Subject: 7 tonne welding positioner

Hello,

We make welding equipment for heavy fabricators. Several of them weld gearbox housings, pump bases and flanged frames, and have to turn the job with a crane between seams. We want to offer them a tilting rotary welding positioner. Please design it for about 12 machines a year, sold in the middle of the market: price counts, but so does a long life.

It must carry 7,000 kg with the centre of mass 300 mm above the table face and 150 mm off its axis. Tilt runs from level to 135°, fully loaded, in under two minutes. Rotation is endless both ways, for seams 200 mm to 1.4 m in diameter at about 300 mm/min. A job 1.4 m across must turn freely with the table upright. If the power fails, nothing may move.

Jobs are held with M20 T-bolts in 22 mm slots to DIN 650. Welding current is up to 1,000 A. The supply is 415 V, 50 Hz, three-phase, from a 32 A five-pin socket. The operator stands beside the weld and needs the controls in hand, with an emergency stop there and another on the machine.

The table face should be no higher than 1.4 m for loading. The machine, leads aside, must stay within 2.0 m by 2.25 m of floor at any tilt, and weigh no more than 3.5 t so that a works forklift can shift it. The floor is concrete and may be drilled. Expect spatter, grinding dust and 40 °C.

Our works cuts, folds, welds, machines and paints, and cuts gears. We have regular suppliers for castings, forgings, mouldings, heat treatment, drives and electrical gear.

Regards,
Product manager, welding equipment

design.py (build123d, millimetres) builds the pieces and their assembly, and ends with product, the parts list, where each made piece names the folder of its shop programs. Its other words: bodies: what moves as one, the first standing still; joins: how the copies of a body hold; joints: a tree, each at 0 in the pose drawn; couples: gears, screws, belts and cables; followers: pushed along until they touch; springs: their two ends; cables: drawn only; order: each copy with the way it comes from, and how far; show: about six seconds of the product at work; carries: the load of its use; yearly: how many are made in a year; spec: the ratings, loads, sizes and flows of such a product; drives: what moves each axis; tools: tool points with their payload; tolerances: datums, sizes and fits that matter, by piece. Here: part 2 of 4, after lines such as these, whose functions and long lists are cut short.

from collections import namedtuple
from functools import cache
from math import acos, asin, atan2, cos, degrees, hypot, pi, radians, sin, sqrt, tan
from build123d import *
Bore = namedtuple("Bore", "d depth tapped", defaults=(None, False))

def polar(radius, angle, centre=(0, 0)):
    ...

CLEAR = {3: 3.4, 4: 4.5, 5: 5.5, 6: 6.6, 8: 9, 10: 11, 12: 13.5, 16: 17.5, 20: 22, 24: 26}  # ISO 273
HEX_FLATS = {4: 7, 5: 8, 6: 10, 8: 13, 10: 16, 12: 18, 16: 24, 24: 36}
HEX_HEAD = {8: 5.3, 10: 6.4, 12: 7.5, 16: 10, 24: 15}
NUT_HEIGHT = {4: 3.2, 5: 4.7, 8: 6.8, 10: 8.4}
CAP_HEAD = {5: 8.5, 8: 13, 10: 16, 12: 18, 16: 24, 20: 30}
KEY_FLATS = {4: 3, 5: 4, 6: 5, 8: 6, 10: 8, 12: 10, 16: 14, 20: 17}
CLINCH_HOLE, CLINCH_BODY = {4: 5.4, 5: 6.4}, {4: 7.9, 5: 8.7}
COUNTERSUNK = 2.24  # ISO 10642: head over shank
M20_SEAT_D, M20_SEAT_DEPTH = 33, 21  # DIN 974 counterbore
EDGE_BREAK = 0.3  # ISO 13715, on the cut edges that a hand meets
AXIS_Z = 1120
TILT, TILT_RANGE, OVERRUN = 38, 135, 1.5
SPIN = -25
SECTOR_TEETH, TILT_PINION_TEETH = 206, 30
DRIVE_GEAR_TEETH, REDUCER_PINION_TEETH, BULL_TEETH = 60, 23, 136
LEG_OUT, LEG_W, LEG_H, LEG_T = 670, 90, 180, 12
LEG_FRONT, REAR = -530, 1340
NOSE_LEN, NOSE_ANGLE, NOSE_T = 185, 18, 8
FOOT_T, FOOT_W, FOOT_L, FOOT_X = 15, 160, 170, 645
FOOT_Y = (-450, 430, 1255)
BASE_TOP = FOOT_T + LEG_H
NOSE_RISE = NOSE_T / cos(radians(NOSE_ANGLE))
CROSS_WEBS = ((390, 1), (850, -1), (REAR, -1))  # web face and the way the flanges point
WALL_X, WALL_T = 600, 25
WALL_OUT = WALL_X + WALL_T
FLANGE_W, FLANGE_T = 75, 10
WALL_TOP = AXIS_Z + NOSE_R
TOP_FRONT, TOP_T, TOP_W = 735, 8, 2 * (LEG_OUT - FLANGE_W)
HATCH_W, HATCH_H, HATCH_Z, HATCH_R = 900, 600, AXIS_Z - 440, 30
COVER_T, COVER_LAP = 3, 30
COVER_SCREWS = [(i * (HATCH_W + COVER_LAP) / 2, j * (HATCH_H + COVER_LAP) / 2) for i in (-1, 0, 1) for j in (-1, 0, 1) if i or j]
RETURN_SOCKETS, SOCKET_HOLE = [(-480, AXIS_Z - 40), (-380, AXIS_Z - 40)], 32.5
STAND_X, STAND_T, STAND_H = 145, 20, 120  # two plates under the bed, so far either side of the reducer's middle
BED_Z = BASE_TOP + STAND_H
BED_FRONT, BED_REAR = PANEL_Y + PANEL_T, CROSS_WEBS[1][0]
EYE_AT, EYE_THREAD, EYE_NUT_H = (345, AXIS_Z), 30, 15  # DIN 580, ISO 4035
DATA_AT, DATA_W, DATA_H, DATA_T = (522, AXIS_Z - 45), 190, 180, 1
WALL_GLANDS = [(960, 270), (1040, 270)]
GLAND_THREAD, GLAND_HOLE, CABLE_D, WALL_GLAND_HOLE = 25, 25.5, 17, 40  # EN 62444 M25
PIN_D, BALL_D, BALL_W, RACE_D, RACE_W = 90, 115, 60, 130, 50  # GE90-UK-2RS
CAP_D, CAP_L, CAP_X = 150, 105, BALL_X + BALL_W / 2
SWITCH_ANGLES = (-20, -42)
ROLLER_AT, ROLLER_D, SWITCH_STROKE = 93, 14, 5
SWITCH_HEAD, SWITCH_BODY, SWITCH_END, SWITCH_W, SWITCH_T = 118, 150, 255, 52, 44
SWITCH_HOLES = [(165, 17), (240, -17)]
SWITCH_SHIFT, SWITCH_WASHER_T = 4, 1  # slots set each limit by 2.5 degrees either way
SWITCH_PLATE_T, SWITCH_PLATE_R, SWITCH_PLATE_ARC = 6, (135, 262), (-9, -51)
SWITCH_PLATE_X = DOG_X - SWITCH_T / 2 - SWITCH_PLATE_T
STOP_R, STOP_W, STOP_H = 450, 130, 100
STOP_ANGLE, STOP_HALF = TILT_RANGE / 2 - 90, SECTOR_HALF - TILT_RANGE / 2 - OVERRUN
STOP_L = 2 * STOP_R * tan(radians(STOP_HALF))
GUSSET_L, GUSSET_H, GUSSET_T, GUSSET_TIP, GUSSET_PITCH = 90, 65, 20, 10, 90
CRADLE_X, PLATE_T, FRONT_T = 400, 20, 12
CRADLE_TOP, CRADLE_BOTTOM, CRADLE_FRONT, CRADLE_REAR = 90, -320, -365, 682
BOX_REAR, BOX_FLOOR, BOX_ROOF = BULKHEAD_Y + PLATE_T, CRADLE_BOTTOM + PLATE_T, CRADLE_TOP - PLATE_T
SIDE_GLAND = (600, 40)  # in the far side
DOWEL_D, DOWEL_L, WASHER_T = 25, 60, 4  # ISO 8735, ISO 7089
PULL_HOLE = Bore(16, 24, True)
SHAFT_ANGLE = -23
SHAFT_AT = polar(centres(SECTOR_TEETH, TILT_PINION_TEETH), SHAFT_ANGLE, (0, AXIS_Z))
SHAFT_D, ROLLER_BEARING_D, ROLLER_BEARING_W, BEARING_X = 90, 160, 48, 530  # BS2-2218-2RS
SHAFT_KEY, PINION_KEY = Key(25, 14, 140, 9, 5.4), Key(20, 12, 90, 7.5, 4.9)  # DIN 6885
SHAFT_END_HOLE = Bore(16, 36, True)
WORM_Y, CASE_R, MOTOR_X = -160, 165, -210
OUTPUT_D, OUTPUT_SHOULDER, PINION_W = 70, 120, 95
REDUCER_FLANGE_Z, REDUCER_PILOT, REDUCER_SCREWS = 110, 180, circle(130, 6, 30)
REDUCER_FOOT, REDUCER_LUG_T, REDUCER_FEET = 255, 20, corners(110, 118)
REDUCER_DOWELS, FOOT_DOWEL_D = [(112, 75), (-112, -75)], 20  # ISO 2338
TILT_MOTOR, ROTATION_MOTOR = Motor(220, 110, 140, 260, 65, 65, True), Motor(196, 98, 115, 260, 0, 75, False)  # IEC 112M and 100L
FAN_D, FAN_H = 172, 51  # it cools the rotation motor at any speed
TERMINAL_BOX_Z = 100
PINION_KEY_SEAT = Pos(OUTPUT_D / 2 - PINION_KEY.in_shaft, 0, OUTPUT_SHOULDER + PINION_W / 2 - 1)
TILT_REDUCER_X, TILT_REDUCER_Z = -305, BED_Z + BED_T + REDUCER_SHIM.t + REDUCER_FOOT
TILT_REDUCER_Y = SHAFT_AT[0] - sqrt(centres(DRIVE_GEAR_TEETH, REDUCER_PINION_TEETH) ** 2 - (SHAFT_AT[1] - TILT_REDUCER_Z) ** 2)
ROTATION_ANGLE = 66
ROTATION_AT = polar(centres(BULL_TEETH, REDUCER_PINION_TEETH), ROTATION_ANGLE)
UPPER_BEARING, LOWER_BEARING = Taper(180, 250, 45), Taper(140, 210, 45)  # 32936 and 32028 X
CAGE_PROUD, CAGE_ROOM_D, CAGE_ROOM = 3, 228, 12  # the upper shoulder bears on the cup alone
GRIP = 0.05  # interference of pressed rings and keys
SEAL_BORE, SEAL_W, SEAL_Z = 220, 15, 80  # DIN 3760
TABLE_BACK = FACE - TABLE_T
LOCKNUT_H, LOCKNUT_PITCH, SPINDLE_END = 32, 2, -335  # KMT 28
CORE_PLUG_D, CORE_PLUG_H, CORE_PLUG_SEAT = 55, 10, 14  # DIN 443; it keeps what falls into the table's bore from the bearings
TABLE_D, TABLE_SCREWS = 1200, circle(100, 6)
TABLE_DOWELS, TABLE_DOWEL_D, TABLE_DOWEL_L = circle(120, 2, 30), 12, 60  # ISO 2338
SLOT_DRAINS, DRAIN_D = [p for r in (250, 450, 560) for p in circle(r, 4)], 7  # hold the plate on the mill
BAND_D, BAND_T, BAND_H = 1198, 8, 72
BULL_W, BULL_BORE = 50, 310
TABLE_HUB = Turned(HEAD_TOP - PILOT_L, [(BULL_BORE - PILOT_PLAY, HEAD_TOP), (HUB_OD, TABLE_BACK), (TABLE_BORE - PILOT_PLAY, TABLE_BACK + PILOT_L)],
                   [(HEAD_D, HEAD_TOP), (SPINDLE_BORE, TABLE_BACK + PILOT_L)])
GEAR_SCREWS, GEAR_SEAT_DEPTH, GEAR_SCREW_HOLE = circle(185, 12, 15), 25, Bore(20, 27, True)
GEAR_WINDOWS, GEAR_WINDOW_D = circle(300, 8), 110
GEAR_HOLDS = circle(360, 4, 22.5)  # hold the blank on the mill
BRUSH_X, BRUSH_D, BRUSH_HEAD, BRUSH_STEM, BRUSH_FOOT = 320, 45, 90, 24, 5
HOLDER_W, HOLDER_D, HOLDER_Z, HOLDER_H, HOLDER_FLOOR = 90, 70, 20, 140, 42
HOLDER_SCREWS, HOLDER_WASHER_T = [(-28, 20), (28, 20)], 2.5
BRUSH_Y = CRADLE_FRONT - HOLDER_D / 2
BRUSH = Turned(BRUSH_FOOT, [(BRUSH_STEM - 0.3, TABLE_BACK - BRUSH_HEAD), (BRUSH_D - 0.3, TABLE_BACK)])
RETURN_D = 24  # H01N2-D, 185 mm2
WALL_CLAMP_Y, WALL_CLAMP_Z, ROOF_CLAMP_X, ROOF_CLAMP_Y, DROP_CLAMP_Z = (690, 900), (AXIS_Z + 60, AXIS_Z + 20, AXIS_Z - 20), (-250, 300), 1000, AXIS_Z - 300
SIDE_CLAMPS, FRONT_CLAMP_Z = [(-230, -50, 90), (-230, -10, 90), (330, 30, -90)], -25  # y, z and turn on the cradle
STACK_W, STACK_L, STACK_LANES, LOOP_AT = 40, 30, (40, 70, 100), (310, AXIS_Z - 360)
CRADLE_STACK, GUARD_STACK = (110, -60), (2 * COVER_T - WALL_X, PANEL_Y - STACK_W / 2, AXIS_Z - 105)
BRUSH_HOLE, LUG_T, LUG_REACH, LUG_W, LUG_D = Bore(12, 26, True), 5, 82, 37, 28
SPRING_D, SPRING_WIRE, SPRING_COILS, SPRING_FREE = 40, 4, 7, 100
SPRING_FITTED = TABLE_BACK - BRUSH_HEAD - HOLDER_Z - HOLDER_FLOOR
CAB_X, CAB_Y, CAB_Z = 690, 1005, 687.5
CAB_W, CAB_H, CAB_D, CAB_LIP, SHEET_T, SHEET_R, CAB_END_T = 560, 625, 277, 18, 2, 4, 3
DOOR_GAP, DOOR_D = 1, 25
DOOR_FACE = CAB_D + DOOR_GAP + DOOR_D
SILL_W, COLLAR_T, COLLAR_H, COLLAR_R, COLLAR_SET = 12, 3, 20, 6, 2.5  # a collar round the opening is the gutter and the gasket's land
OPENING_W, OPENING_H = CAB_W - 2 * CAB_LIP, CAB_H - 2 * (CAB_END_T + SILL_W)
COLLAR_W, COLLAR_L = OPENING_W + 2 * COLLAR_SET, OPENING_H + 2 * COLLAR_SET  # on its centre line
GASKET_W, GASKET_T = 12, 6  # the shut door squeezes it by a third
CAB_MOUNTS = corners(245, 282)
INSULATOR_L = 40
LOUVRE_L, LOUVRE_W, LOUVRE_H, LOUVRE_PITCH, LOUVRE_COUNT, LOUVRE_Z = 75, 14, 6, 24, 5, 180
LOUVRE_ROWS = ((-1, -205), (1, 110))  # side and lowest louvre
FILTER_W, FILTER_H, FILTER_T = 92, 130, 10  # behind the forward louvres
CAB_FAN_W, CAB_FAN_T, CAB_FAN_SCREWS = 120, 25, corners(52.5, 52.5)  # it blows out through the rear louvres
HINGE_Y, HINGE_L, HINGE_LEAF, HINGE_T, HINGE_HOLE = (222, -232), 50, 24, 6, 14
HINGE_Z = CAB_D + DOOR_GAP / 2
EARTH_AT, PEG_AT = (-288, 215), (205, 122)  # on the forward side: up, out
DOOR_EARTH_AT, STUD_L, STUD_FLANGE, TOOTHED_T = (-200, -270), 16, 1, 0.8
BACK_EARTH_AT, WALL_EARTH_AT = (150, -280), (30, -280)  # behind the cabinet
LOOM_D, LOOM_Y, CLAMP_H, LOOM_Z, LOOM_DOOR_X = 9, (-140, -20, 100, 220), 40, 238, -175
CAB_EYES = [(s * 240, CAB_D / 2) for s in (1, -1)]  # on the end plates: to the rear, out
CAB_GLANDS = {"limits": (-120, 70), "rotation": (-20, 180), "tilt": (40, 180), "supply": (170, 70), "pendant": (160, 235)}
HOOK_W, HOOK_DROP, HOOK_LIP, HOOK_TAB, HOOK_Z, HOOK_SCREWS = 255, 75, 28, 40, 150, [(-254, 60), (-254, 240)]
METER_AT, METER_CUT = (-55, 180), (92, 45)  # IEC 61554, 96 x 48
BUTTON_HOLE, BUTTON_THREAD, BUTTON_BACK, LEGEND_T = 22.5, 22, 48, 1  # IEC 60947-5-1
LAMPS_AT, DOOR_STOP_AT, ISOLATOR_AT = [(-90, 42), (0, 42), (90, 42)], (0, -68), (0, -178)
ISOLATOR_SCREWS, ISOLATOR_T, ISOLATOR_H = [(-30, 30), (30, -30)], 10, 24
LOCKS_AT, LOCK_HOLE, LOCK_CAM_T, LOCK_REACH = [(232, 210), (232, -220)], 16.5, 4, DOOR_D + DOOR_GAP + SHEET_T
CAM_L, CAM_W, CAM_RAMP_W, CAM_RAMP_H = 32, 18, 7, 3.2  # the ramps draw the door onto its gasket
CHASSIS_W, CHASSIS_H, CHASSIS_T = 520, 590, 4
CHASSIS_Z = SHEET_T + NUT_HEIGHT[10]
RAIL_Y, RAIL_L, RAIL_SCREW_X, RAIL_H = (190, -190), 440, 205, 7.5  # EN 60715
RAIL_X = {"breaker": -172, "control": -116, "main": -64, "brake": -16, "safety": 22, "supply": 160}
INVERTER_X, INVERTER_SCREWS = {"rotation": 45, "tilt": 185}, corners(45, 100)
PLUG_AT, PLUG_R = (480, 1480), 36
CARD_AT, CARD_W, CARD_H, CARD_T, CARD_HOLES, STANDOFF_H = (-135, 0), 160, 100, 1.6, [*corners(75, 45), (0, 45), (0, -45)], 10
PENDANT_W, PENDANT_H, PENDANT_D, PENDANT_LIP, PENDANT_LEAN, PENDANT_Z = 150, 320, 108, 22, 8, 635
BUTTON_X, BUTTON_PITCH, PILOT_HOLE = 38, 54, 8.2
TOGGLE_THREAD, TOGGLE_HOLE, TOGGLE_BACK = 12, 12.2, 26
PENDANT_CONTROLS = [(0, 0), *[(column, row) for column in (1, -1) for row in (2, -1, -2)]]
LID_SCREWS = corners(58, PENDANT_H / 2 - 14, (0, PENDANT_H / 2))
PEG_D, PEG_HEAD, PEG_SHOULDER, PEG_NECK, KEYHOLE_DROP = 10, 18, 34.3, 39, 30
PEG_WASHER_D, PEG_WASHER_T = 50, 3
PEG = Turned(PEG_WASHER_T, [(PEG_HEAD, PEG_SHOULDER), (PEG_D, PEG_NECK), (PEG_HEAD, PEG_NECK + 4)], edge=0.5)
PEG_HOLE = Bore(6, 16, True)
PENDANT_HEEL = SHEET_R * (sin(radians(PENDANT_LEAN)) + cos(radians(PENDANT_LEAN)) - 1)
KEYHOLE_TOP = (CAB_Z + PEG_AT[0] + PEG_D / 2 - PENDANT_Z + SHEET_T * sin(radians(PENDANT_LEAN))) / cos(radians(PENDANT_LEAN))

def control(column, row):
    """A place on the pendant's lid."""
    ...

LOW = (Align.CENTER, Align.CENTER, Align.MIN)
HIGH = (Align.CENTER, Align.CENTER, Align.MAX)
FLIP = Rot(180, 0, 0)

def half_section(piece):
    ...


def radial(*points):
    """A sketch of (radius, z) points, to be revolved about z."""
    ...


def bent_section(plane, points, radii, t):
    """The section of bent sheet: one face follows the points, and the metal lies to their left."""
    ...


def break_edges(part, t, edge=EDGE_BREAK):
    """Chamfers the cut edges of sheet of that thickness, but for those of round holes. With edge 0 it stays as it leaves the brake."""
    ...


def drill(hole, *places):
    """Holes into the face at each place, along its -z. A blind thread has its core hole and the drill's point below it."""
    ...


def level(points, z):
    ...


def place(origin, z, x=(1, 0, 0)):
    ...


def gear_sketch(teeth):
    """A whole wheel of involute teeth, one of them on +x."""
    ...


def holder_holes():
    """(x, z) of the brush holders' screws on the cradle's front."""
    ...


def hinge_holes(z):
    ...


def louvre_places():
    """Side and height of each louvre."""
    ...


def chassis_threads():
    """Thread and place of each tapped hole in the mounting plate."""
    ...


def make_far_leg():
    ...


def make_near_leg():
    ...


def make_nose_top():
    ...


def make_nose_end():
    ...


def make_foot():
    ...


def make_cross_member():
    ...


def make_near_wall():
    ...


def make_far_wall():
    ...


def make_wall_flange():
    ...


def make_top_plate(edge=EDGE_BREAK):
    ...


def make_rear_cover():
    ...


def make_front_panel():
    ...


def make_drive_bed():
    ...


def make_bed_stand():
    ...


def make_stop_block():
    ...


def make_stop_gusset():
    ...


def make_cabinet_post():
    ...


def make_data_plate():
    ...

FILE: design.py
def make_table_band():
    with BuildPart() as band:
        Cylinder(BAND_D / 2, BAND_H)
        Hole(BAND_D / 2 - BAND_T)
    return band.part


def make_table_hub():
    with BuildPart() as hub:
        revolve(half_section(TABLE_HUB), Axis.Z)
        drill(Bore(CLEAR[20]), *level(TABLE_SCREWS + GEAR_SCREWS, TABLE_BACK))
        drill(Bore(TABLE_DOWEL_D), *level(TABLE_DOWELS, TABLE_BACK))
    return hub.part


def make_bull_gear():
    with BuildPart() as gear:
        extrude(gear_sketch(BULL_TEETH), BULL_W, (0, 0, -1))
        Hole(BULL_BORE / 2)
        drill(Bore(GEAR_WINDOW_D), *GEAR_WINDOWS)
        drill(Bore(DRAIN_D), *GEAR_HOLDS)
        with Locations(*GEAR_SCREWS):
            CounterBoreHole(CLEAR[20] / 2, M20_SEAT_D / 2, GEAR_SEAT_DEPTH)
    return gear.part


# ---- Welding return
def make_brush_holder():
    with BuildPart() as holder:
        Box(HOLDER_W, HOLDER_D, HOLDER_H, align=LOW)
        with Locations((0, 0, HOLDER_H)):
            CounterBoreHole(BRUSH_STEM / 2, BRUSH_D / 2, HOLDER_H - HOLDER_FLOOR)
        drill(Bore(CLEAR[10]), *[place((x, 0, z), (0, -1, 0)) for x, z in HOLDER_SCREWS])
    return holder.part


def make_brush():
    with BuildPart() as brush:
        revolve(half_section(BRUSH), Axis.Z)
        drill(BRUSH_HOLE, place((0, 0, BRUSH_FOOT), (0, 0, -1)))
    return brush.part


def make_brush_spring():
    with BuildPart() as spring:
        Cylinder(SPRING_D / 2, SPRING_FITTED, align=LOW)
        Hole(SPRING_D / 2 - SPRING_WIRE)
    return spring.part


# ---- Cabinet
def on_forward_side(y, z):
    return place((-CAB_W / 2, y, z), (-1, 0, 0), (0, 0, 1))


def inside_louvres(way, lowest):
    """The middle of a row of louvres, looking into the cabinet."""
    return place((way * (CAB_W / 2 - SHEET_T), lowest + (LOUVRE_COUNT - 1) * LOUVRE_PITCH / 2, LOUVRE_Z), (-way, 0, 0), (0, 0, 1))


def louvre_hood(edge):
    """A louvre's wedge, open toward -y."""
    half, mouth = LOUVRE_L / 2, -LOUVRE_W / 2
    with BuildPart() as hood:
        with BuildSketch(Plane.YZ):
            Polygon((mouth, 0), (-mouth, 0), (mouth, LOUVRE_H), align=None)
        extrude(amount=half, both=True)
        with BuildSketch(Plane.XZ):
            Polygon((-half, 0), (half, 0), (half - LOUVRE_H, LOUVRE_H), (LOUVRE_H - half, LOUVRE_H), align=None)
        extrude(amount=LOUVRE_W, both=True, mode=Mode.INTERSECT)
        if edge:
            chamfer(hood.faces().sort_by(Axis.Y)[0].edges().sort_by(Axis.Z)[1:], edge)
    return hood.part


def make_cabinet_shell(edge=EDGE_BREAK):
    x = CAB_W / 2
    path = [(CAB_LIP - x, CAB_D), (-x, CAB_D), (-x, 0), (x, 0), (x, CAB_D), (x - CAB_LIP, CAB_D)]
    with BuildPart() as shell:
        extrude(bent_section(Plane.XZ, path, SHEET_R, SHEET_T), CAB_H / 2 - CAB_END_T, both=True)
        break_edges(shell.part, SHEET_T, edge)
        drill(Bore(CLEAR[10]), *CAB_MOUNTS)
        for d, spots in ((CLINCH_HOLE[5], hinge_holes(HINGE_Z - HINGE_HOLE)), (CLEAR[8], [EARTH_AT]), (CLEAR[6], [PEG_AT])):
            with Locations(*[on_forward_side(*at) for at in spots]):
                Hole(d / 2, SHEET_T)
        with Locations(inside_louvres(*LOUVRE_ROWS[1])), Locations(*CAB_FAN_SCREWS):
            Hole(CLEAR[4] / 2, SHEET_T)
        for hood, inset, mode in ((louvre_hood(edge), 0, Mode.ADD), (louvre_hood(0), SHEET_T, Mode.SUBTRACT)):
            with Locations(*[place((s * (x - inset), y, LOUVRE_Z), (s, 0, 0), (0, 0, -s)) for s, y in louvre_places()]):
                add(hood, mode=mode)
    return shell.part


def cabinet_end(*holes):
    with BuildPart() as plate:
        with BuildSketch():
            RectangleRounded(CAB_W, CAB_D, SHEET_R, align=(Align.CENTER, Align.MIN))
        extrude(amount=CAB_END_T)
        for d, spots in holes:
            drill(Bore(d), *spots)
    return plate.part


def make_cabinet_roof():
    return cabinet_end((CLEAR[10], CAB_EYES))


def make_cabinet_floor():
    return cabinet_end((GLAND_HOLE, CAB_GLANDS.values()), (CLEAR[5], HOOK_SCREWS))


def make_cabinet_sill():
    with BuildPart() as sill:
        Box(OPENING_W, SILL_W, SHEET_T, align=LOW)
    return sill.part


def collar_band(width, height):
    """A closed band on the collar's centre line."""
    with BuildPart() as band:
        with BuildSketch():
            for way, mode in ((1, Mode.ADD), (-1, Mode.SUBTRACT)):
                RectangleRounded(COLLAR_W + way * width, COLLAR_L + way * width, max(COLLAR_R + way * width / 2, 1), mode=mode)
        extrude(amount=height)
    return band.part


def make_cabinet_collar():
    return collar_band(COLLAR_T, COLLAR_H)


def door_fold(plane, half, run, edge):
    """The door's face with two opposite flanges."""
    with BuildPart() as fold:
        extrude(bent_section(plane, [(half, -DOOR_D), (half, 0), (-half, 0), (-half, -DOOR_D)], SHEET_R, SHEET_T), run - SHEET_R, both=True)
        break_edges(fold.part, SHEET_T, edge)
    return fold.part


def make_cabinet_door(edge=EDGE_BREAK):
    """Its face lies on z = 0."""
    x, y = CAB_W / 2, CAB_H / 2
    with BuildPart() as door:
        add([door_fold(Plane.XZ, x, y, edge), door_fold(Plane.YZ, y, x, edge)])
        drill(Bore(BUTTON_HOLE), *LAMPS_AT, DOOR_STOP_AT, ISOLATOR_AT)
        drill(Bore(CLEAR[4]), *[(ISOLATOR_AT[0] + u, ISOLATOR_AT[1] + v) for u, v in ISOLATOR_SCREWS])
        drill(Bore(LOCK_HOLE), *LOCKS_AT)
        with Locations(METER_AT):
            Box(*METER_CUT, SHEET_T, align=HIGH, mode=Mode.SUBTRACT)
        with Locations(*[on_forward_side(*at) for at in hinge_holes(HINGE_Z + HINGE_HOLE - DOOR_FACE)]):
            Hole(CLINCH_HOLE[5] / 2, SHEET_T)
    return door.part


def make_mounting_plate():
    with BuildPart() as plate:
        with BuildSketch():
            RectangleRounded(CHASSIS_W, CHASSIS_H, 6)
        extrude(amount=CHASSIS_T)
        drill(Bore(CLEAR[10]), *CAB_MOUNTS)
        for thread, at in chassis_threads():
            drill(Bore(thread), at)
    return plate.part


def make_cable_hook():
    """It hangs from the cabinet's floor at z = 0, flush with the forward side at x = 0."""
    path = [(HOOK_TAB, 0), (0, 0), (0, -HOOK_DROP), (-HOOK_LIP, -HOOK_DROP)]
    with BuildPart() as hook:
        extrude(bent_section(Plane.XZ, path, [SHEET_R, SHEET_R - SHEET_T], SHEET_T), HOOK_W / 2, both=True)
        drill(Bore(CLEAR[5]), *[(x + CAB_W / 2, HOOK_Z - z) for x, z in HOOK_SCREWS])
    return hook.part


def make_logic_card():
    with BuildPart() as card:
        Box(CARD_W, CARD_H, CARD_T, align=LOW)
        drill(Bore(3.2), *CARD_HOLES)
    return card.part


# ---- Pendant
def make_pendant_body():
    path = [(PENDANT_LIP, PENDANT_D), (0, PENDANT_D), (0, 0), (PENDANT_H, 0), (PENDANT_H, PENDANT_D), (PENDANT_H - PENDANT_LIP, PENDANT_D)]
    with BuildPart() as body:
        extrude(bent_section(Plane.YZ, path, SHEET_R, SHEET_T), PENDANT_W / 2 - SHEET_T, both=True)
        with Locations(*level(LID_SCREWS, PENDANT_D)):
            Hole(CLINCH_HOLE[4] / 2, SHEET_T)
        with Locations(place((0, 0, PENDANT_D / 2), (0, -1, 0))):
            Hole(GLAND_HOLE / 2, SHEET_T)
        with BuildSketch():
            neck = KEYHOLE_TOP - (PEG_D + 1) / 2
            with Locations((0, neck - KEYHOLE_DROP / 2)):
                SlotCenterToCenter(KEYHOLE_DROP, PEG_D + 1, rotation=90)
            with Locations((0, neck - KEYHOLE_DROP)):
                Circle(PEG_HEAD / 2 + 2)
        extrude(amount=SHEET_T, mode=Mode.SUBTRACT)
    return body.part


def make_pendant_side():
    with BuildPart() as plate:
        with BuildSketch():
            RectangleRounded(PENDANT_H, PENDANT_D, SHEET_R, align=Align.MIN)
        extrude(amount=SHEET_T)
        break_edges(plate.part, SHEET_T)
    return plate.part


def make_pendant_lid():
    with BuildPart() as lid:
        with BuildSketch():
            RectangleRounded(PENDANT_W, PENDANT_H, 3, align=(Align.CENTER, Align.MIN))
        extrude(amount=SHEET_T)
        drill(Bore(BUTTON_HOLE), *[control(*spot) for spot in PENDANT_CONTROLS])
        drill(Bore(PILOT_HOLE), control(-1, 1))
        drill(Bore(TOGGLE_HOLE), control(1, 1))
        drill(Bore(CLEAR[4]), *LID_SCREWS)
    return lid.part


def make_pendant_peg():
    with BuildPart() as peg:
        revolve(half_section(PEG), Axis.Z)
        drill(PEG_HOLE, Pos(0, 0, PEG.start) * FLIP)
    return peg.part


def make_peg_washer():
    with BuildPart() as washer:
        Cylinder(PEG_WASHER_D / 2, PEG_WASHER_T, align=LOW)
        Hole(CLEAR[6] / 2)
    return washer.part


# ---- Bought fasteners
def shank(d, length):
    point = min(0.12 * d, 0.6)
    return radial((0, 0), (d / 2, 0), (d / 2, point - length), (d / 2 - point, -length), (0, -length))


def hexagon(flats, height):
    """A hexagon with chamfered corners, standing on z = 0."""
    r, corner = flats / 2, flats / sqrt(3)
    with BuildPart() as head:
        with BuildSketch():
            RegularPolygon(corner, 6)
        extrude(amount=height)
        cut = 0.8 * (corner - r) * 1.1
        revolve(radial((0, 0), (r - 0.01, 0), (r + 1.1 * (corner - r), cut), (r + 1.1 * (corner - r), height - cut), (r - 0.01, height), (0, height)), Axis.Z, mode=Mode.INTERSECT)
    return head.part


def socket_screw(d, length, head, flats, depth):
    with BuildPart() as screw:
        revolve(shank(d, length), Axis.Z)
        revolve(radial(*head), Axis.Z)
        with BuildSketch(Plane.XY.offset(max(z for _, z in head))):
            RegularPolygon(flats / 2, 6, major_radius=False)
        extrude(amount=-depth, mode=Mode.SUBTRACT)
    return screw.part


@cache
def make_hex_bolt(d, length):
    with BuildPart() as bolt:
        revolve(shank(d, length), Axis.Z)
        add(hexagon(HEX_FLATS[d], HEX_HEAD[d]))
    return bolt.part


@cache
def make_cap_screw(d, length):
    r = CAP_HEAD[d] / 2
    return socket_screw(d, length, [(0, 0), (r, 0), (r, 0.9 * d), (r - 0.09 * d, d), (0, d)], KEY_FLATS[d], 0.55 * d)


@cache
def make_button_screw(d, length):
    dome = [(0.875, 0), (0.875, 0.08), (0.79, 0.22), (0.62, 0.4), (0.36, 0.55), (0, 0.55)]
    return socket_screw(d, length, [(0, 0), *[(r * d, z * d) for r, z in dome]], 0.6 * d, 0.33 * d)


@cache
def make_countersunk_screw(d, length):
    r = COUNTERSUNK * d / 2
    return socket_screw(d, length, [(0, 0), (r, 0), (d / 2, d / 2 - r), (0, d / 2 - r)], 2 * d / 3, 0.44 * d)


@cache
def make_pan_screw(d, length):
    r, h = {3: (2.8, 2.4), 4: (4, 3.1)}[d]
    with BuildPart() as screw:
        revolve(shank(d, length), Axis.Z)
        revolve(radial((0, 0), (r, 0), (r, 0.45 * h), (0.85 * r, 0.8 * h), (0.6 * r, h), (0, h)), Axis.Z)
        with Locations((0, 0, h)), PolarLocations(0, 2, 0, 180):
            Box(d, 0.2 * d, 0.6 * h, align=HIGH, mode=Mode.SUBTRACT)
    return screw.part


def tapped_hexagon(d, flats, height):
    with BuildPart() as nut:
        add(hexagon(flats, height))
        Hole(d / 2)
    return nut.part


@cache
def make_nut(d):
    return tapped_hexagon(d, HEX_FLATS[d], NUT_HEIGHT[d])


def revolved(*points):
    with BuildPart() as piece:
        revolve(radial(*points), Axis.Z)
    return piece.part


def ring(bore, outside, height):
    return revolved((bore / 2, 0), (outside / 2, 0), (outside / 2, height), (bore / 2, height))


def make_washer():  # ISO 7089 M24
    return ring(25, 44, WASHER_T)


def make_small_washer():  # ISO 7089 M5
    return ring(5.3, 10, SWITCH_WASHER_T)


def make_shim(shim):
    """Its slot is open toward +y."""
    with BuildPart() as pack:
        with BuildSketch():
            RectangleRounded(shim.w, shim.length, 3)
            with Locations((0, shim.length / 2)):
                SlotCenterToCenter(shim.length, shim.slot, rotation=90, mode=Mode.SUBTRACT)
        extrude(amount=shim.t)
    return pack.part


def make_large_washer():  # ISO 7093 M10
    return ring(10.5, 30, HOLDER_WASHER_T)


def make_toothed_washer():  # DIN 6798 A, M8
    return ring(8.4, 15, TOOTHED_T)


def make_weld_stud():  # ISO 13918 PT, M8
    return revolved((0, 0), (4.75, 0), (4.75, STUD_FLANGE), (4, STUD_FLANGE), (4, STUD_L), (0, STUD_L))


def make_dowel(d, length):
    r = d / 2
    return revolved((0, 0), (r - 2, 0), (r, 2), (r, length - 2), (r - 2, length), (0, length))


def make_sector_dowel():
    with BuildPart() as dowel:
        add(make_dowel(DOWEL_D + 0.02, DOWEL_L))
        drill(PULL_HOLE, (0, 0, DOWEL_L))
    return dowel.part


def make_clinch_nut(d):
    neck, body = CLINCH_HOLE[d] / 2, CLINCH_BODY[d] / 2
    return revolved((d / 2, -0.9), (neck, -0.9), (neck, 0), (body, 0), (body, 2), (d / 2, 2))


def make_key(key):
    with BuildPart() as bar:
        with BuildSketch(Plane.YZ):
            SlotOverall(key.length, key.w, rotation=90)
        extrude(amount=key.h)
    return bar.part


def make_eye_bolt(d, length):  # DIN 580
    bore, outside = 2 * d + 5 * (d < 20), 3.6 * d + 9 * (d < 20)
    with BuildPart() as eye:
        revolve(shank(d, length), Axis.Z)
        Cone(bore / 2 + 0.08 * d, 0.7 * d, 0.6 * d, align=LOW)
        with Locations((0, 0, outside / 2 + 0.1 * d)):
            Torus((outside + bore) / 4, (outside - bore) / 4, rotation=(0, 90, 0))
    return eye.part


def make_grease_nipple():  # DIN 71412 A
    with BuildPart() as nipple:
        add(hexagon(11, 4))
        revolve(radial((0, -6), (5, -6), (5, 0), (2.4, 4), (2.4, 7), (3.25, 8.5), (2, 11), (0, 11)), Axis.Z)
    return nipple.part


# ---- Bought bearings
def taper_race(bearing):
    """Radius of the rollers' outer cone at its large and its small end."""
    large = bearing.outside / 2 - 6
    return large, large - (bearing.width - 4) * tan(radians(15))


def make_taper_cone(bearing):
    """Inner ring with its rollers and cage, back face on z = 0."""
    (large, small), r, w = taper_race(bearing), bearing.bore / 2, bearing.width
    cage = [(small - 1, -w - CAGE_PROUD), (small - 4, -w - CAGE_PROUD), (small - 4, -w)]
    return revolved((r + 2, 0), (large - 8, 0), (large, -4), (small, -w), *cage, (r + 2, -w), (r, 2 - w), (r, -2))


def make_taper_cup(bearing):
    (large, small), r, w = taper_race(bearing), bearing.outside / 2, bearing.width
    return revolved((large + 0.05 - 7 * tan(radians(15)), -11), (r, -11), (r, 2 - w), (r - 2, -w), (small + 0.05, -w))


def roller_track(gap):
    w = ROLLER_BEARING_W
    return [(60 + gap, 0), (60 + gap, 4), (70 + gap, 4), (73 + gap, w / 2), (70 + gap, w - 4), (60 + gap, w - 4), (60 + gap, w)]


def make_roller_bearing_inner():
    return revolved((SHAFT_D / 2, 0), *roller_track(0), (SHAFT_D / 2, ROLLER_BEARING_W))


def make_roller_bearing_outer():
    r, w, track = ROLLER_BEARING_D / 2, ROLLER_BEARING_W, roller_track(0.05)
    return revolved((r - 2, 0), (r, 2), (r, w - 2), (r - 2, w), (track[4][0], w), *track[4:1:-1], (track[2][0], 0))


def make_trunnion_ball():
    with BuildPart() as ball:
        Sphere(BALL_D / 2)
        Cylinder(BALL_D / 2, BALL_W, mode=Mode.INTERSECT)
        Hole(PIN_D / 2)
    return ball.part


def make_trunnion_race():
    with BuildPart() as race:
        Cylinder(RACE_D / 2, RACE_W)
        chamfer(race.edges().filter_by(GeomType.CIRCLE), 1)
        Sphere(BALL_D / 2 + 0.03, mode=Mode.SUBTRACT)
    return race.part


def make_spindle_seal():
    r, out = SEAL_BORE / 2, UPPER_BEARING.outside / 2
    return revolved((out, 0), (out, SEAL_W), (r + 1, SEAL_W), (r, 6), (r, 4), (r + 3, 3), (r + 4, SEAL_W - 3), (out - 3, SEAL_W - 3), (out - 3, 0))


def make_core_plug():
    r = CORE_PLUG_D / 2 + 0.04  # as sold it is 0.25 over its seat, and springs in
    return revolved((0, 0), (r - 2, 0), (r, -2), (r, -CORE_PLUG_H), (r - 1.5, -CORE_PLUG_H), (r - 1.5, -2.5), (r - 2.5, -1.5), (0, -1.5))


def make_locknut():
    with BuildPart() as nut:
        add(ring(LOWER_BEARING.bore, 175, LOCKNUT_H))
        with Locations((0, 0, LOCKNUT_H / 2)), PolarLocations(175 / 2, 4):
            Box(10, 14, LOCKNUT_H, mode=Mode.SUBTRACT)
    return nut.part


# ---- Bought geared motors
WORM_FRAME = place((0, WORM_Y, 0), (-1, 0, 0), (0, 1, 0))  # z along the worm, toward the motor


def on_reducer_foot(spots):
    return [place((x, REDUCER_LUG_T - REDUCER_FOOT, z), (0, 1, 0)) for x, z in spots]


def reducer_case(flanged):
    with BuildPart() as case:
        revolve(radial((0, -90), (95, -90), (100, -55), (CASE_R - 12, -55), (CASE_R, -43), (CASE_R, 43), (CASE_R - 12, 55), (100, 55), (95, 90), (0, 90)), Axis.Z)
        with Locations(WORM_FRAME):
            add(revolved((0, -140), (55, -140), (55, 140), (72, 140), (72, 195), (80, 195), (80, -MOTOR_X), (0, -MOTOR_X)))
        if flanged:
            revolve(radial((0, 90), (150, 90), (150, REDUCER_FLANGE_Z), (REDUCER_PILOT / 2 - 0.03, REDUCER_FLANGE_Z),
                           (REDUCER_PILOT / 2 - 0.03, REDUCER_FLANGE_Z + 6), (0, REDUCER_FLANGE_Z + 6)), Axis.Z)
            with Locations(*level(REDUCER_SCREWS, REDUCER_FLANGE_Z)):
                Hole(16 / 2, 22)
        else:
            with Locations((0, -REDUCER_FOOT)):
                Box(270, REDUCER_LUG_T, 280, align=(Align.CENTER, Align.MIN, Align.CENTER))
                Box(240, REDUCER_FOOT + WORM_Y, 80, align=(Align.CENTER, Align.MIN, Align.CENTER))
            for d, spots in ((CLEAR[16], REDUCER_FEET), (FOOT_DOWEL_D, REDUCER_DOWELS)):
                with Locations(*on_reducer_foot(spots)):
                    Hole(d / 2, REDUCER_LUG_T)
        revolve(radial((0, -80), (40.05, -80), (40.05, -25.1), (60, -25.1), (60, -32), (140, -32), (140, 32), (60, 32), (60, 25.1), (40.05, 25.1),
                       (40.05, 120), (0, 120)), Axis.Z, mode=Mode.SUBTRACT)
        with Locations(WORM_FRAME):
            add(revolved((0, -130), (20.05, -130), (20.05, -100.1), (36, -100.1), (36, 100.1), (20.05, 100.1), (20.05, 148), (58, 148), (58, 200),
                         (16, 200), (16, -MOTOR_X), (0, -MOTOR_X)), mode=Mode.SUBTRACT)
    return case.part


def make_tilt_reducer_case():
    return reducer_case(False)


def make_rotation_reducer_case():
    return reducer_case(True)


def make_worm_wheel():
    """With its output shaft; the teeth are left out."""
    end = OUTPUT_SHOULDER + PINION_W - 2
    with BuildPart() as wheel:
        revolve(radial((0, -78), (40, -78), (40, -25), (129.5, -25), (129.5, 25), (40, 25), (40, OUTPUT_SHOULDER), (OUTPUT_D / 2, OUTPUT_SHOULDER),
                       (OUTPUT_D / 2, end - 1), (OUTPUT_D / 2 - 1, end), (0, end)), Axis.Z)
        with Locations(PINION_KEY_SEAT):
            add(make_key(PINION_KEY._replace(w=PINION_KEY.w - GRIP)), mode=Mode.SUBTRACT)  # P9
        drill(SHAFT_END_HOLE, (0, 0, end))
    return wheel.part


def make_worm():
    """With the planet carrier on its end; threads and planets are left out."""
    return revolved((0, -128), (20, -128), (20, -100), (30, -100), (30, 100), (20, 100), (20, 152), (52, 152), (52, 195), (14.5, 195), (14.5, 170), (0, 170))


def make_stator(motor):
    """Finned frame with windings, terminal box and end shields."""
    r, mid = motor.d / 2, motor.body / 2
    with BuildPart() as stator:
        revolve(radial((0, 0), (80, 0), (80, 14), (r - 14, 28), (r - 14, motor.body), (0, motor.body)), Axis.Z)
        with Locations((0, 0, 36)), PolarLocations(r - 9, 24, 7.5):
            Box(17, 4, motor.body - 44, align=LOW)
        with Locations((0, r - 20, TERMINAL_BOX_Z)):
            Box(100, 75, 100, align=(Align.CENTER, Align.MIN, Align.CENTER))
        revolve(radial((0, 0), (15.05, 0), (15.05, 34.9), (motor.core / 2 + 0.4, 34.9), (motor.core / 2 + 0.4, 2 * mid - 34.9), (15.05, 2 * mid - 34.9),
                       (15.05, motor.body), (0, motor.body)), Axis.Z, mode=Mode.SUBTRACT)
    return stator.part


def make_rotor(motor):
    """Shaft with its sun pinion and core, and its fan if it has one."""
    mid, fan = motor.body / 2, motor.body + motor.brake + 20
    a, b, end = mid - motor.stack / 2, mid + motor.stack / 2, fan + 25 if motor.shaft_fan else motor.body - 5
    with BuildPart() as rotor:
        revolve(radial((0, -38), (14, -38), (14, -10), (15, -10), (15, 35), (20, 35), (20, a), (motor.core / 2, a), (motor.core / 2, b), (20, b),
                       (20, motor.body - 35), (15, motor.body - 35), (15, end), (0, end)), Axis.Z)
        if motor.shaft_fan:
            with Locations((0, 0, fan)), PolarLocations(motor.d / 4 - 3, 7):
                Box(motor.d / 2 - 30, 3, 25, align=LOW)
    return rotor.part


def make_forced_fan():
    """Frame, hub and blades as one"""
    with BuildPart() as fan:
        add(ring(FAN_D - 8, FAN_D, FAN_H))
        Cylinder(35, FAN_H - 6, align=LOW)
        with Locations((0, 0, FAN_H / 2 - 3)), PolarLocations(FAN_D / 3, 5):
            Box(FAN_D / 3 - 6, 2, FAN_H - 15, rotation=(35, 0, 0))
    return fan.part


def make_fan_cowl(motor):
    r, length = motor.d / 2, motor.brake + motor.cowl
    with BuildPart() as cowl:
        revolve(radial((r - 14, -6), (r, -6), (r, length - 10), (r - 10, length), (0, length), (0, length - 2), (r - 11, length - 2), (r - 2, length - 11),
                       (r - 2, -3), (r - 14, -3)), Axis.Z)
        with Locations((0, 0, length)), PolarLocations(r / 2, 12):
            Box(r / 2, 9, 2, align=HIGH, mode=Mode.SUBTRACT)
    return cowl.part


def make_brake():
    return ring(30.5, 160, TILT_MOTOR.brake - 5)

# ---- Bought switches and fittings
def make_limit_switch():
    """x runs out from the tilt axis."""
    with BuildPart() as switch:
        with BuildSketch():
            with Locations(((SWITCH_BODY + SWITCH_END) / 2, 0)):
                RectangleRounded(SWITCH_END - SWITCH_BODY, SWITCH_W, 5)
        extrude(amount=SWITCH_T)
        with Locations((SWITCH_HEAD, 0, SWITCH_T / 2)):
            Box(SWITCH_BODY - SWITCH_HEAD, 36, 36, align=(Align.MIN, Align.CENTER, Align.CENTER))
        with Locations(place((SWITCH_END, 0, SWITCH_T / 2), (1, 0, 0), (0, 1, 0))):
            add(hexagon(27, 18))
        with Locations(place((SWITCH_HEAD, 0, SWITCH_T / 2), (1, 0, 0), (0, 1, 0))):
            add(revolved((0, 0), (6.05, 0), (6.05, 15), (9, 15), (9, 20 + SWITCH_STROKE), (0, 20 + SWITCH_STROKE)), mode=Mode.SUBTRACT)
        drill(Bore(CLEAR[5]), *SWITCH_HOLES)
    return switch.part


def make_switch_plunger():
    with BuildPart() as plunger:
        with Locations(place((SWITCH_HEAD, 0, SWITCH_T / 2), (1, 0, 0), (0, 1, 0))):
            add(revolved((0, ROLLER_AT - SWITCH_HEAD), (6, ROLLER_AT - SWITCH_HEAD), (6, 15), (8.9, 15), (8.9, 20), (0, 20)))
        with Locations((ROLLER_AT, 0, SWITCH_T / 2)):
            Cylinder(ROLLER_D / 2, 6)
    return plunger.part


def make_cable_lug():
    with BuildPart() as lug:
        with BuildSketch():
            with Locations((-12, 0)):
                SlotOverall(58, LUG_W)
            Circle(13 / 2, mode=Mode.SUBTRACT)
        extrude(amount=-LUG_T)
        with Locations((-LUG_REACH + 25, 0, -LUG_D / 2)):
            Cylinder(LUG_D / 2, 50, rotation=(0, 90, 0))
    return lug.part


def make_return_socket():
    return revolved((6.5, 18), (21, 18), (23, 0), (16, 0), (16, -24), (10, -24), (10, -45), (0, -45), (0, -10), (6.5, -10))


def make_cable_gland(tail=0):
    """With a tail it is the long kind that guards a lead from kinks."""
    with BuildPart() as gland:
        add(hexagon(33, 8))
        revolve(radial((0, -10), (GLAND_THREAD / 2, -10), (GLAND_THREAD / 2, 0), (15, 8), (15, 26), (12.5, 32), (12, 33 + tail), (0, 33 + tail)), Axis.Z)
        Hole(CABLE_D / 2)
    return gland.part


def make_wall_grommet():
    r = WALL_GLAND_HOLE / 2
    return revolved((CABLE_D / 2, 4), (r + 6, 4), (r + 6, 0), (r + 0.2, 0), (r + 0.2, -WALL_T), (CABLE_D / 2, -WALL_T))


def make_cable_clamp(d):
    """The cable passes along y."""
    with BuildPart() as clamp:
        Box(20, 20, 2, align=LOW)
        Cylinder(d / 3, CLAMP_H, align=LOW)
        with Locations((0, 0, CLAMP_H)):
            Cylinder(d / 2 + 2, d - 1, rotation=(90, 0, 0))
            Cylinder(d / 2, d - 1, rotation=(90, 0, 0), mode=Mode.SUBTRACT)
    return clamp.part


def make_stacked_clamp():
    """Three cables pass along y, one above the other."""
    with BuildPart() as clamp:
        Box(STACK_W, STACK_L, STACK_LANES[-1] + 18, align=LOW)
        with Locations(*[(0, 0, z) for z in STACK_LANES]):
            Cylinder(RETURN_D / 2, STACK_L, rotation=(90, 0, 0), mode=Mode.SUBTRACT)
    return clamp.part


def make_door_gasket():
    return collar_band(GASKET_W, GASKET_T)


def make_filter_mat():
    with BuildPart() as mat:
        Box(FILTER_W, FILTER_H, FILTER_T, align=LOW)
    return mat.part


def make_cabinet_fan():
    """Frame, hub and blades as one"""
    with BuildPart() as fan:
        with BuildSketch():
            RectangleRounded(CAB_FAN_W, CAB_FAN_W, 6)
            Circle(CAB_FAN_W / 2 - 2, mode=Mode.SUBTRACT)
        extrude(amount=CAB_FAN_T)
        drill(Bore(CLEAR[4]), *CAB_FAN_SCREWS)
        with Locations((0, 0, CAB_FAN_T / 2)):
            Cylinder(22, CAB_FAN_T - 4)
            with PolarLocations(CAB_FAN_W / 3 - 1, 7):
                Box(CAB_FAN_W / 3 - 1, 1.5, CAB_FAN_T - 6, rotation=(35, 0, 0))
    return fan.part


def make_insulator():
    with BuildPart() as insulator:
        add(hexagon(38, INSULATOR_L))
        revolve(radial((0, -15), (5, -15), (5, INSULATOR_L + 25), (0, INSULATOR_L + 25)), Axis.Z)
    return insulator.part


def hinge_leaf(way, knuckles):
    """The pin lies along y, HINGE_T above the face that the leaf is screwed to."""
    with BuildPart() as leaf:
        with Locations((way * (HINGE_LEAF + HINGE_T) / 2, 0)):
            Box(HINGE_LEAF - HINGE_T, HINGE_L, HINGE_T, align=LOW)
        for y, length in knuckles:
            with Locations((way * (HINGE_T + 0.5) / 2, y)):
                Box(HINGE_T - 0.5, length, HINGE_T, align=LOW)
            with Locations((0, y, HINGE_T)):
                Cylinder(HINGE_T - 0.2, length, rotation=(90, 0, 0))
        with Locations((0, 0, HINGE_T)):
            Cylinder(2.5 + 0.05 * (way > 0), HINGE_L, rotation=(90, 0, 0), mode=Mode.ADD if way < 0 else Mode.SUBTRACT)
        with Locations(*[(way * HINGE_HOLE, s * HINGE_HOLE, HINGE_T) for s in (1, -1)]):
            CounterSinkHole(CLEAR[5] / 2, 5 * COUNTERSUNK / 2, counter_sink_angle=90)
    return leaf.part


def make_hinge_frame_leaf():
    return hinge_leaf(-1, [(18.75, 12.5), (-18.75, 12.5)])


def make_hinge_door_leaf():
    return hinge_leaf(1, [(0, 24.8)])


def make_lock_body():
    return revolved((4.55, -22), (8, -22), (8, 0), (12, 0), (12, 2), (10, 4), (7.05, 4), (7.05, -2), (4.55, -2))


def make_lock_spindle():
    with BuildPart() as spindle:
        revolve(radial((0, 3), (7, 3), (7, -1.95), (4.5, -1.95), (4.5, -22.05), (6, -22.05), (6, -LOCK_REACH), (0, -LOCK_REACH)), Axis.Z)
        with Locations((0, 0, -LOCK_REACH)):
            Box(7, 7, LOCK_CAM_T - 0.2, align=HIGH)
        with Locations((0, 0, 3)):
            Box(2, 14, 2.5, align=HIGH, mode=Mode.SUBTRACT)
        with Locations(place((0, 0, 0.2 - LOCK_REACH - LOCK_CAM_T), (0, 0, -1))):
            Hole(4 / 2, 11)
    return spindle.part


def make_lock_cam():
    r = CAM_W / 2
    ramp = [(r - CAM_RAMP_W, 0), (r + 1, -CAM_RAMP_H * (CAM_RAMP_W + 1) / CAM_RAMP_W), (r + 1, 0)]
    with BuildPart() as cam:
        with BuildSketch():
            with Locations((CAM_L / 2, 0)):
                SlotCenterToCenter(CAM_L, CAM_W)
            Rectangle(7.1, 7.1, mode=Mode.SUBTRACT)
        extrude(amount=-LOCK_CAM_T)
        with BuildSketch(Plane.YZ.offset(CAM_L)):
            Polygon(*ramp, align=None)
            mirror(about=Plane.YZ)
        extrude(amount=-CAM_L / 2, mode=Mode.SUBTRACT)
        with BuildSketch(Plane.YZ.offset(CAM_L)):
            Polygon(*ramp, align=None)
        revolve(axis=Axis((CAM_L, 0, 0), (0, 0, -1)), revolution_arc=180, mode=Mode.SUBTRACT)
    return cam.part


def panel_device(*cap):
    """A 22 mm device with its bezel on z = 0 and the given cap above that."""
    r = BUTTON_THREAD / 2
    return revolved((0, -BUTTON_BACK), (r - 1, -BUTTON_BACK), (r - 1, -14), (r, -14), (r, 0), (14.5, 0), (14.5, 6), *cap)


def make_lamp():
    return panel_device((13, 7), (13, 14), (10, 18), (0, 20))


def make_push_button():
    return panel_device((14, 11), (11.5, 11), (11.5, 14), (0, 14))


def make_mushroom_button():
    return panel_device((10, 8), (10, 18), (20, 18), (20, 25), (14, 30), (0, 32))


def make_speed_knob():
    return panel_device((17, 6), (17, 9), (13, 11), (12, 26), (0, 26))


def make_pilot_lamp():
    return revolved((0, -25), (3.5, -25), (3.5, -10), (4, -10), (4, 0), (5.5, 0), (5.5, 2), (3, 5), (0, 6))


def make_toggle_switch():
    """Its body bears on z = 0, behind the panel."""
    r = TOGGLE_THREAD / 2
    with BuildPart() as switch:
        Box(18, 30, TOGGLE_BACK, align=HIGH)
        revolve(radial((0, 0), (r, 0), (r, 10), (1.8, 10), (2.8, 25), (1.5, 27), (0, 27)), Axis.Z)
    return switch.part


def make_legend_plate():
    with BuildPart() as plate:
        with BuildSketch():
            with Locations((0, 15)):
                RectangleRounded(32, 62, 2)
            Circle(BUTTON_HOLE / 2, mode=Mode.SUBTRACT)
        extrude(amount=LEGEND_T)
    return plate.part


def make_speed_display():
    w, h = METER_CUT
    with BuildPart() as meter:
        Box(w + 12, h + 9, 5, align=LOW)
        Box(w - 0.4, h - 0.4, 70, align=HIGH)
        with BuildSketch(Plane.XZ):  # spring catches
            Polygon((w / 2 + 0.6, -SHEET_T), (-w / 2 - 0.6, -SHEET_T), (1 - w / 2, -12), (w / 2 - 1, -12), align=None)
        extrude(amount=8, both=True)
    return meter.part


def make_isolator_plate():
    with BuildPart() as plate:
        with BuildSketch():
            RectangleRounded(88, 88, 6)
        extrude(amount=ISOLATOR_T)
        Cylinder(34, ISOLATOR_H, align=LOW)
        with Locations(FLIP):
            CounterBoreHole(5.05, 9, 4)
        drill(Bore(CLEAR[4]), *ISOLATOR_SCREWS)
    return plate.part


def make_isolator_handle():
    with BuildPart() as handle:
        revolve(radial((0, -20), (5, -20), (5, 1), (8, 1), (8, 3.95), (5, 3.95), (5, ISOLATOR_H + 0.05), (24, ISOLATOR_H + 0.05), (24, 30), (0, 30)), Axis.Z)
        with BuildSketch(Plane.XY.offset(ISOLATOR_H + 1)):
            SlotOverall(70, 16, rotation=90)
        extrude(amount=27)
    return handle.part


def make_isolator_switch():
    with BuildPart() as switch:
        Box(76, 76, 70, align=HIGH)
        Hole(5.05, 20)
        with Locations(*ISOLATOR_SCREWS):
            Hole(4 / 2, 12)
    return switch.part


def make_din_rail():
    with BuildPart() as rail:
        with BuildSketch(Plane.YZ):
            half = [(13.5, 0), (13.5, RAIL_H - 1), (17.5, RAIL_H - 1), (17.5, RAIL_H), (12.5, RAIL_H), (12.5, 1)]
            Polygon(*half, *[(-y, z) for y, z in half[::-1]], align=None)
        extrude(amount=RAIL_L / 2, both=True)
        drill(Bore(CLEAR[4]), (RAIL_SCREW_X, 0), (-RAIL_SCREW_X, 0))
    return rail.part


def make_rail_device(width, height, depth, poles):
    """It clips onto the rail; a screw terminal for each pole stands on either shoulder."""
    half = [(0, RAIL_H), (17.6, RAIL_H), (17.6, RAIL_H - 1.05), (16.9, RAIL_H - 1.05), (18.5, 3), (height / 2, 3), (height / 2, 0.7 * depth),
            (height / 4, 0.7 * depth), (height / 4, depth)]
    with BuildPart() as device:
        with BuildSketch(Plane.YZ):
            Polygon(*half[1:], *[(-y, z) for y, z in half[:0:-1]], align=None)
        extrude(amount=width / 2, both=True)
        with Locations((0, 0, 0.7 * depth)), GridLocations(width / poles, 0.75 * height, poles, 2):
            Hole(3, 6)
    return device.part


def make_inverter():
    with BuildPart() as inverter:
        Box(110, 216, 3, align=LOW)
        Box(110, 180, 150, align=LOW)
        with Locations((0, 0, 8)), GridLocations(12, 0, 8, 1):  # heat sink
            Box(8, 180, 40, align=LOW, mode=Mode.SUBTRACT)
        with Locations((0, 35, 150)):  # keypad
            Box(70, 80, 6, align=LOW)
        drill(Bore(CLEAR[4]), *INVERTER_SCREWS)
    return inverter.part


def make_card_standoff():
    with BuildPart() as standoff:
        add(hexagon(5.5, STANDOFF_H))
        revolve(shank(3, 5), Axis.Z)
        with Locations((0, 0, STANDOFF_H)):
            Hole(3 / 2, 7)
    return standoff.part


def make_supply_plug():  # IEC 60309, 32 A
    return revolved((0, 0), (14, 0), (20, 25), (PLUG_R - 4, 60), (PLUG_R, 120), (PLUG_R, 130), (31.5, 130), (31.5, 176), (28, 176), (28, 135), (0, 135))


# ---- Frames
def side(way, x, y=0, z=0, angle=0):
    """A place whose z points along the tilt axis, toward the cabinet (1) or away from it (-1)."""
    return place((way * x, y, z), (way, 0, 0), (0, *polar(1, angle)))


def behind(at, t):
    """The place of a nut behind a wall of that thickness."""
    return at * Pos(0, 0, -t) * FLIP


def meshed(teeth, angle, toward, other):
    """The angle of a tooth of the other wheel, which lies that way from this one."""
    return toward + 180 + ((toward - angle) * teeth / 360 % 1 - 0.5) * 360 / other


SIDES = (1, -1)
CRADLE = Pos(0, 0, AXIS_Z) * Rot(TILT, 0, 0)
TABLE = CRADLE * Rot(0, 0, SPIN)
SECTOR = CRADLE * side(1, 0, angle=-90)
TRUNNIONS = [CRADLE * side(s, 0, angle=90 - 90 * s) for s in SIDES]
WALL_SEATS = [side(s, 0, 0, AXIS_Z) for s in SIDES]
CAPS = [at * Pos(0, 0, CAP_X) for at in TRUNNIONS]
SWITCH_PLATE = side(1, SWITCH_PLATE_X, 0, AXIS_Z)
SWITCHES = [SWITCH_PLATE * Pos(0, 0, SWITCH_PLATE_T) * Rot(0, 0, a) for a in SWITCH_ANGLES]
SWITCH_SEATS = [behind(at * Pos(*hole), SWITCH_PLATE_T) for at in SWITCHES for hole in SWITCH_HOLES]
STOP = side(-1, -WALL_X, 0, AXIS_Z, STOP_ANGLE)
GUSSETS = [STOP * Rot(0, 0, s * STOP_HALF) * place((STOP_R + (k * GUSSET_PITCH - s * GUSSET_T) / 2, 0, 0), (s, 0, 0), (0, s, 0)) for s in SIDES for k in SIDES]
SHAFT_TURN = meshed(SECTOR_TEETH, TILT - 90, SHAFT_ANGLE, TILT_PINION_TEETH)
SHAFT_ENDS = [side(s, 0, *SHAFT_AT, SHAFT_TURN) for s in SIDES]
HOUSINGS = [side(s, 0, *SHAFT_AT) for s in SIDES]
TILT_REDUCER = side(-1, -TILT_REDUCER_X, TILT_REDUCER_Y, TILT_REDUCER_Z, 180)
ROTATION_REDUCER = CRADLE * Pos(*ROTATION_AT, BOX_ROOF - REDUCER_FLANGE_Z)
REDUCERS = [TILT_REDUCER, ROTATION_REDUCER]
REDUCER_WAY = degrees(atan2(TILT_REDUCER_Z - SHAFT_AT[1], TILT_REDUCER_Y - SHAFT_AT[0]))
OUTPUTS = [TILT_REDUCER * Rot(0, 0, 180 - meshed(DRIVE_GEAR_TEETH, SHAFT_TURN, REDUCER_WAY, REDUCER_PINION_TEETH)),
           ROTATION_REDUCER * Rot(0, 0, meshed(BULL_TEETH, SPIN, ROTATION_ANGLE, REDUCER_PINION_TEETH))]
WORMS = [at * WORM_FRAME for at in REDUCERS]
MOTORS = [at * Pos(0, 0, -MOTOR_X) for at in WORMS]
END_PLATES = [*[at * Pos(0, 0, BEARING_X + ROLLER_BEARING_W) for at in SHAFT_ENDS], *[at * Pos(0, 0, OUTPUT_SHOULDER + PINION_W) for at in OUTPUTS]]
HOLDERS = [CRADLE * Pos(s * BRUSH_X, BRUSH_Y) for s in SIDES]
HOLDER_SEATS = [CRADLE * place((x, CRADLE_FRONT - HOLDER_D, z), (0, -1, 0)) for x, z in holder_holes()]
LUGS = [at * Pos(0, 0, BRUSH_FOOT) * Rot(0, 0, a) for at, a in zip(HOLDERS, (25, 0))]
FRAME_CLAMPS = [*[side(1, -WALL_X, y, z, -90) for z in WALL_CLAMP_Z for y in WALL_CLAMP_Y],
                *[place((x, ROOF_CLAMP_Y, WALL_TOP - TOP_T), (0, 0, -1), (0, 1, 0)) for x in ROOF_CLAMP_X], side(-1, -WALL_X, WALL_GLANDS[0][0], DROP_CLAMP_Z),
                *[CRADLE * side(-1, CRADLE_X, *at) for at in SIDE_CLAMPS], CRADLE * place((0, CRADLE_FRONT, FRONT_CLAMP_Z), (0, -1, 0), (0, 0, 1))]
STACKS = [side(1, *GUARD_STACK), CRADLE * side(-1, CRADLE_X, *CRADLE_STACK)]
REAR_FACE = place((0, REAR, 0), (0, 1, 0), (-1, 0, 0))
CABINET = side(1, CAB_X, CAB_Y, CAB_Z)
ROOF = CABINET * place((0, CAB_H / 2, 0), (0, -1, 0))
FLOOR = CABINET * place((0, CAB_END_T - CAB_H / 2, 0), (0, -1, 0))
GLANDS = {name: FLOOR * Pos(*at, CAB_END_T) for name, at in CAB_GLANDS.items()}
DOOR = CABINET * Pos(0, 0, DOOR_FACE)
HINGES = [CABINET * on_forward_side(y, HINGE_Z) for y in HINGE_Y]
HINGE_SCREWS = [at * Pos(way * HINGE_HOLE, s * HINGE_HOLE) for way in (-1, 1) for at in HINGES for s in SIDES]
LOCKS = [DOOR * Pos(*at) for at in LOCKS_AT]
DOOR_DEVICES = [DOOR * Pos(*at) for at in (*LAMPS_AT, DOOR_STOP_AT)]
ISOLATOR = DOOR * Pos(*ISOLATOR_AT)
CHASSIS = CABINET * Pos(0, 0, CHASSIS_Z + CHASSIS_T)
ON_RAIL = {name: CHASSIS * Pos(x, RAIL_Y[0]) for name, x in RAIL_X.items()}
INVERTERS = {axis: CHASSIS * Pos(x, 0) for axis, x in INVERTER_X.items()}
CARD = CHASSIS * Pos(*CARD_AT, STANDOFF_H)
EARTH = CABINET * on_forward_side(*EARTH_AT)
EARTH_STUDS = [behind(DOOR * Pos(*DOOR_EARTH_AT), SHEET_T), behind(CABINET * Pos(*BACK_EARTH_AT), 0)]
WALL_EARTH = CABINET * Pos(*WALL_EARTH_AT, WALL_OUT - CAB_X)
AIR_INLET, AIR_OUTLET = (CABINET * inside_louvres(*row) for row in LOUVRE_ROWS)
EARTH_SEATS = [behind(EARTH, SHEET_T), *[at * Pos(0, 0, STUD_FLANGE) for at in EARTH_STUDS]]
LOOM_CLAMPS = [*[behind(CABINET * on_forward_side(y, LOOM_Z), SHEET_T) for y in LOOM_Y], *[behind(DOOR * Pos(LOOM_DOOR_X, y), SHEET_T) for y in LOOM_Y]]
PEG_SEAT = CABINET * on_forward_side(*PEG_AT)
PENDANT = Pos(CAB_X + PEG_AT[1], CAB_Y - CAB_W / 2 + PENDANT_HEEL, PENDANT_Z) * Rot(90 + PENDANT_LEAN, 0, 0)
LID = PENDANT * Pos(0, 0, PENDANT_D + SHEET_T)
TOGGLE = LID * Pos(*control(1, 1))
PENDANT_GLAND = PENDANT * place((0, 0, PENDANT_D / 2), (0, -1, 0))
CRADLE_GLAND = CRADLE * side(-1, CRADLE_X, *SIDE_GLAND)
PLUG = place((*PLUG_AT, PLUG_R), (-1, 0, 0), (0, 1, 0))


def copies(piece, places):
    return [at * piece for at in places]


if __name__ == "__main__":
    assembly = Compound(children=[
        side(-1, -LEG_OUT, LEG_FRONT + NOSE_T, FOOT_T + LEG_H / 2) * make_near_leg(),  # Near leg-1
        side(1, -LEG_OUT, LEG_FRONT + NOSE_T, FOOT_T + LEG_H / 2) * make_far_leg(),  # Far leg-1
        *copies(make_nose_top(), [side(1, s * (LEG_OUT - LEG_W / 2), LEG_FRONT, BASE_TOP - NOSE_LEN * tan(radians(NOSE_ANGLE)) - NOSE_RISE / 2, NOSE_ANGLE) for s in SIDES]),  # Nose top
        *copies(make_nose_end(), [side(1, s * (LEG_OUT - LEG_W / 2), LEG_FRONT + NOSE_T / 2, FOOT_T, 90) for s in SIDES]),  # Nose end
        *copies(make_foot(), [Pos(s * FOOT_X, y) * Rot(0, 0, 90 - 90 * s) for s in SIDES for y in FOOT_Y]),  # Foot
        *copies(make_cross_member(), [place((0, y, FOOT_T + LEG_H / 2), (0, way, 0)) for y, way in CROSS_WEBS]),  # Cross member
        side(1, WALL_X) * make_near_wall(),  # Near wall-1
        side(1, -WALL_OUT) * make_far_wall(),  # Far wall-1
        *copies(make_wall_flange(), [side(1, s * (LEG_OUT - FLANGE_W / 2)) for s in SIDES]),  # Wall flange
        Pos() * make_top_plate(),  # Top plate-1
        place((0, BED_FRONT, BASE_TOP), (0, -1, 0)) * make_front_panel(),  # Front panel-1
        Pos(TILT_REDUCER_X, BED_FRONT, BED_Z) * make_drive_bed(),  # Drive bed-1
        *copies(make_bed_stand(), [side(1, TILT_REDUCER_X + s * STAND_X, BED_FRONT, BASE_TOP) for s in SIDES]),  # Bed stand
        STOP * Pos(STOP_R, STOP_L / 2, STOP_H / 2) * Rot(0, 0, -90) * make_stop_block(),  # Stop block-1
        *copies(make_stop_gusset(), GUSSETS),  # Stop gusset
        *copies(make_cabinet_post(), [CABINET * Pos(*at, WALL_OUT - CAB_X) for at in CAB_MOUNTS]),  # Cabinet post
        side(1, WALL_OUT, *DATA_AT) * make_data_plate(),  # Data plate-1
        *copies(make_eye_bolt(EYE_THREAD, 45), [side(s, WALL_OUT, *EYE_AT) for s in SIDES]),  # Lifting eye
        *copies(tapped_hexagon(EYE_THREAD, 46, EYE_NUT_H), [behind(side(s, WALL_OUT, *EYE_AT), WALL_T) for s in SIDES]),  # Lifting eye nut
        *copies(make_wall_grommet(), [side(1, WALL_OUT, *at) for at in WALL_GLANDS]),  # Wall grommet
        REAR_FACE * Pos(0, HATCH_Z) * make_rear_cover(),  # Rear cover-1
        *copies(make_button_screw(6, 12), [REAR_FACE * Pos(x, HATCH_Z + z, COVER_T) for x, z in COVER_SCREWS]),  # Rear cover screw
        *copies(make_return_socket(), [REAR_FACE * Pos(-x, z) for x, z in RETURN_SOCKETS]),  # Return socket
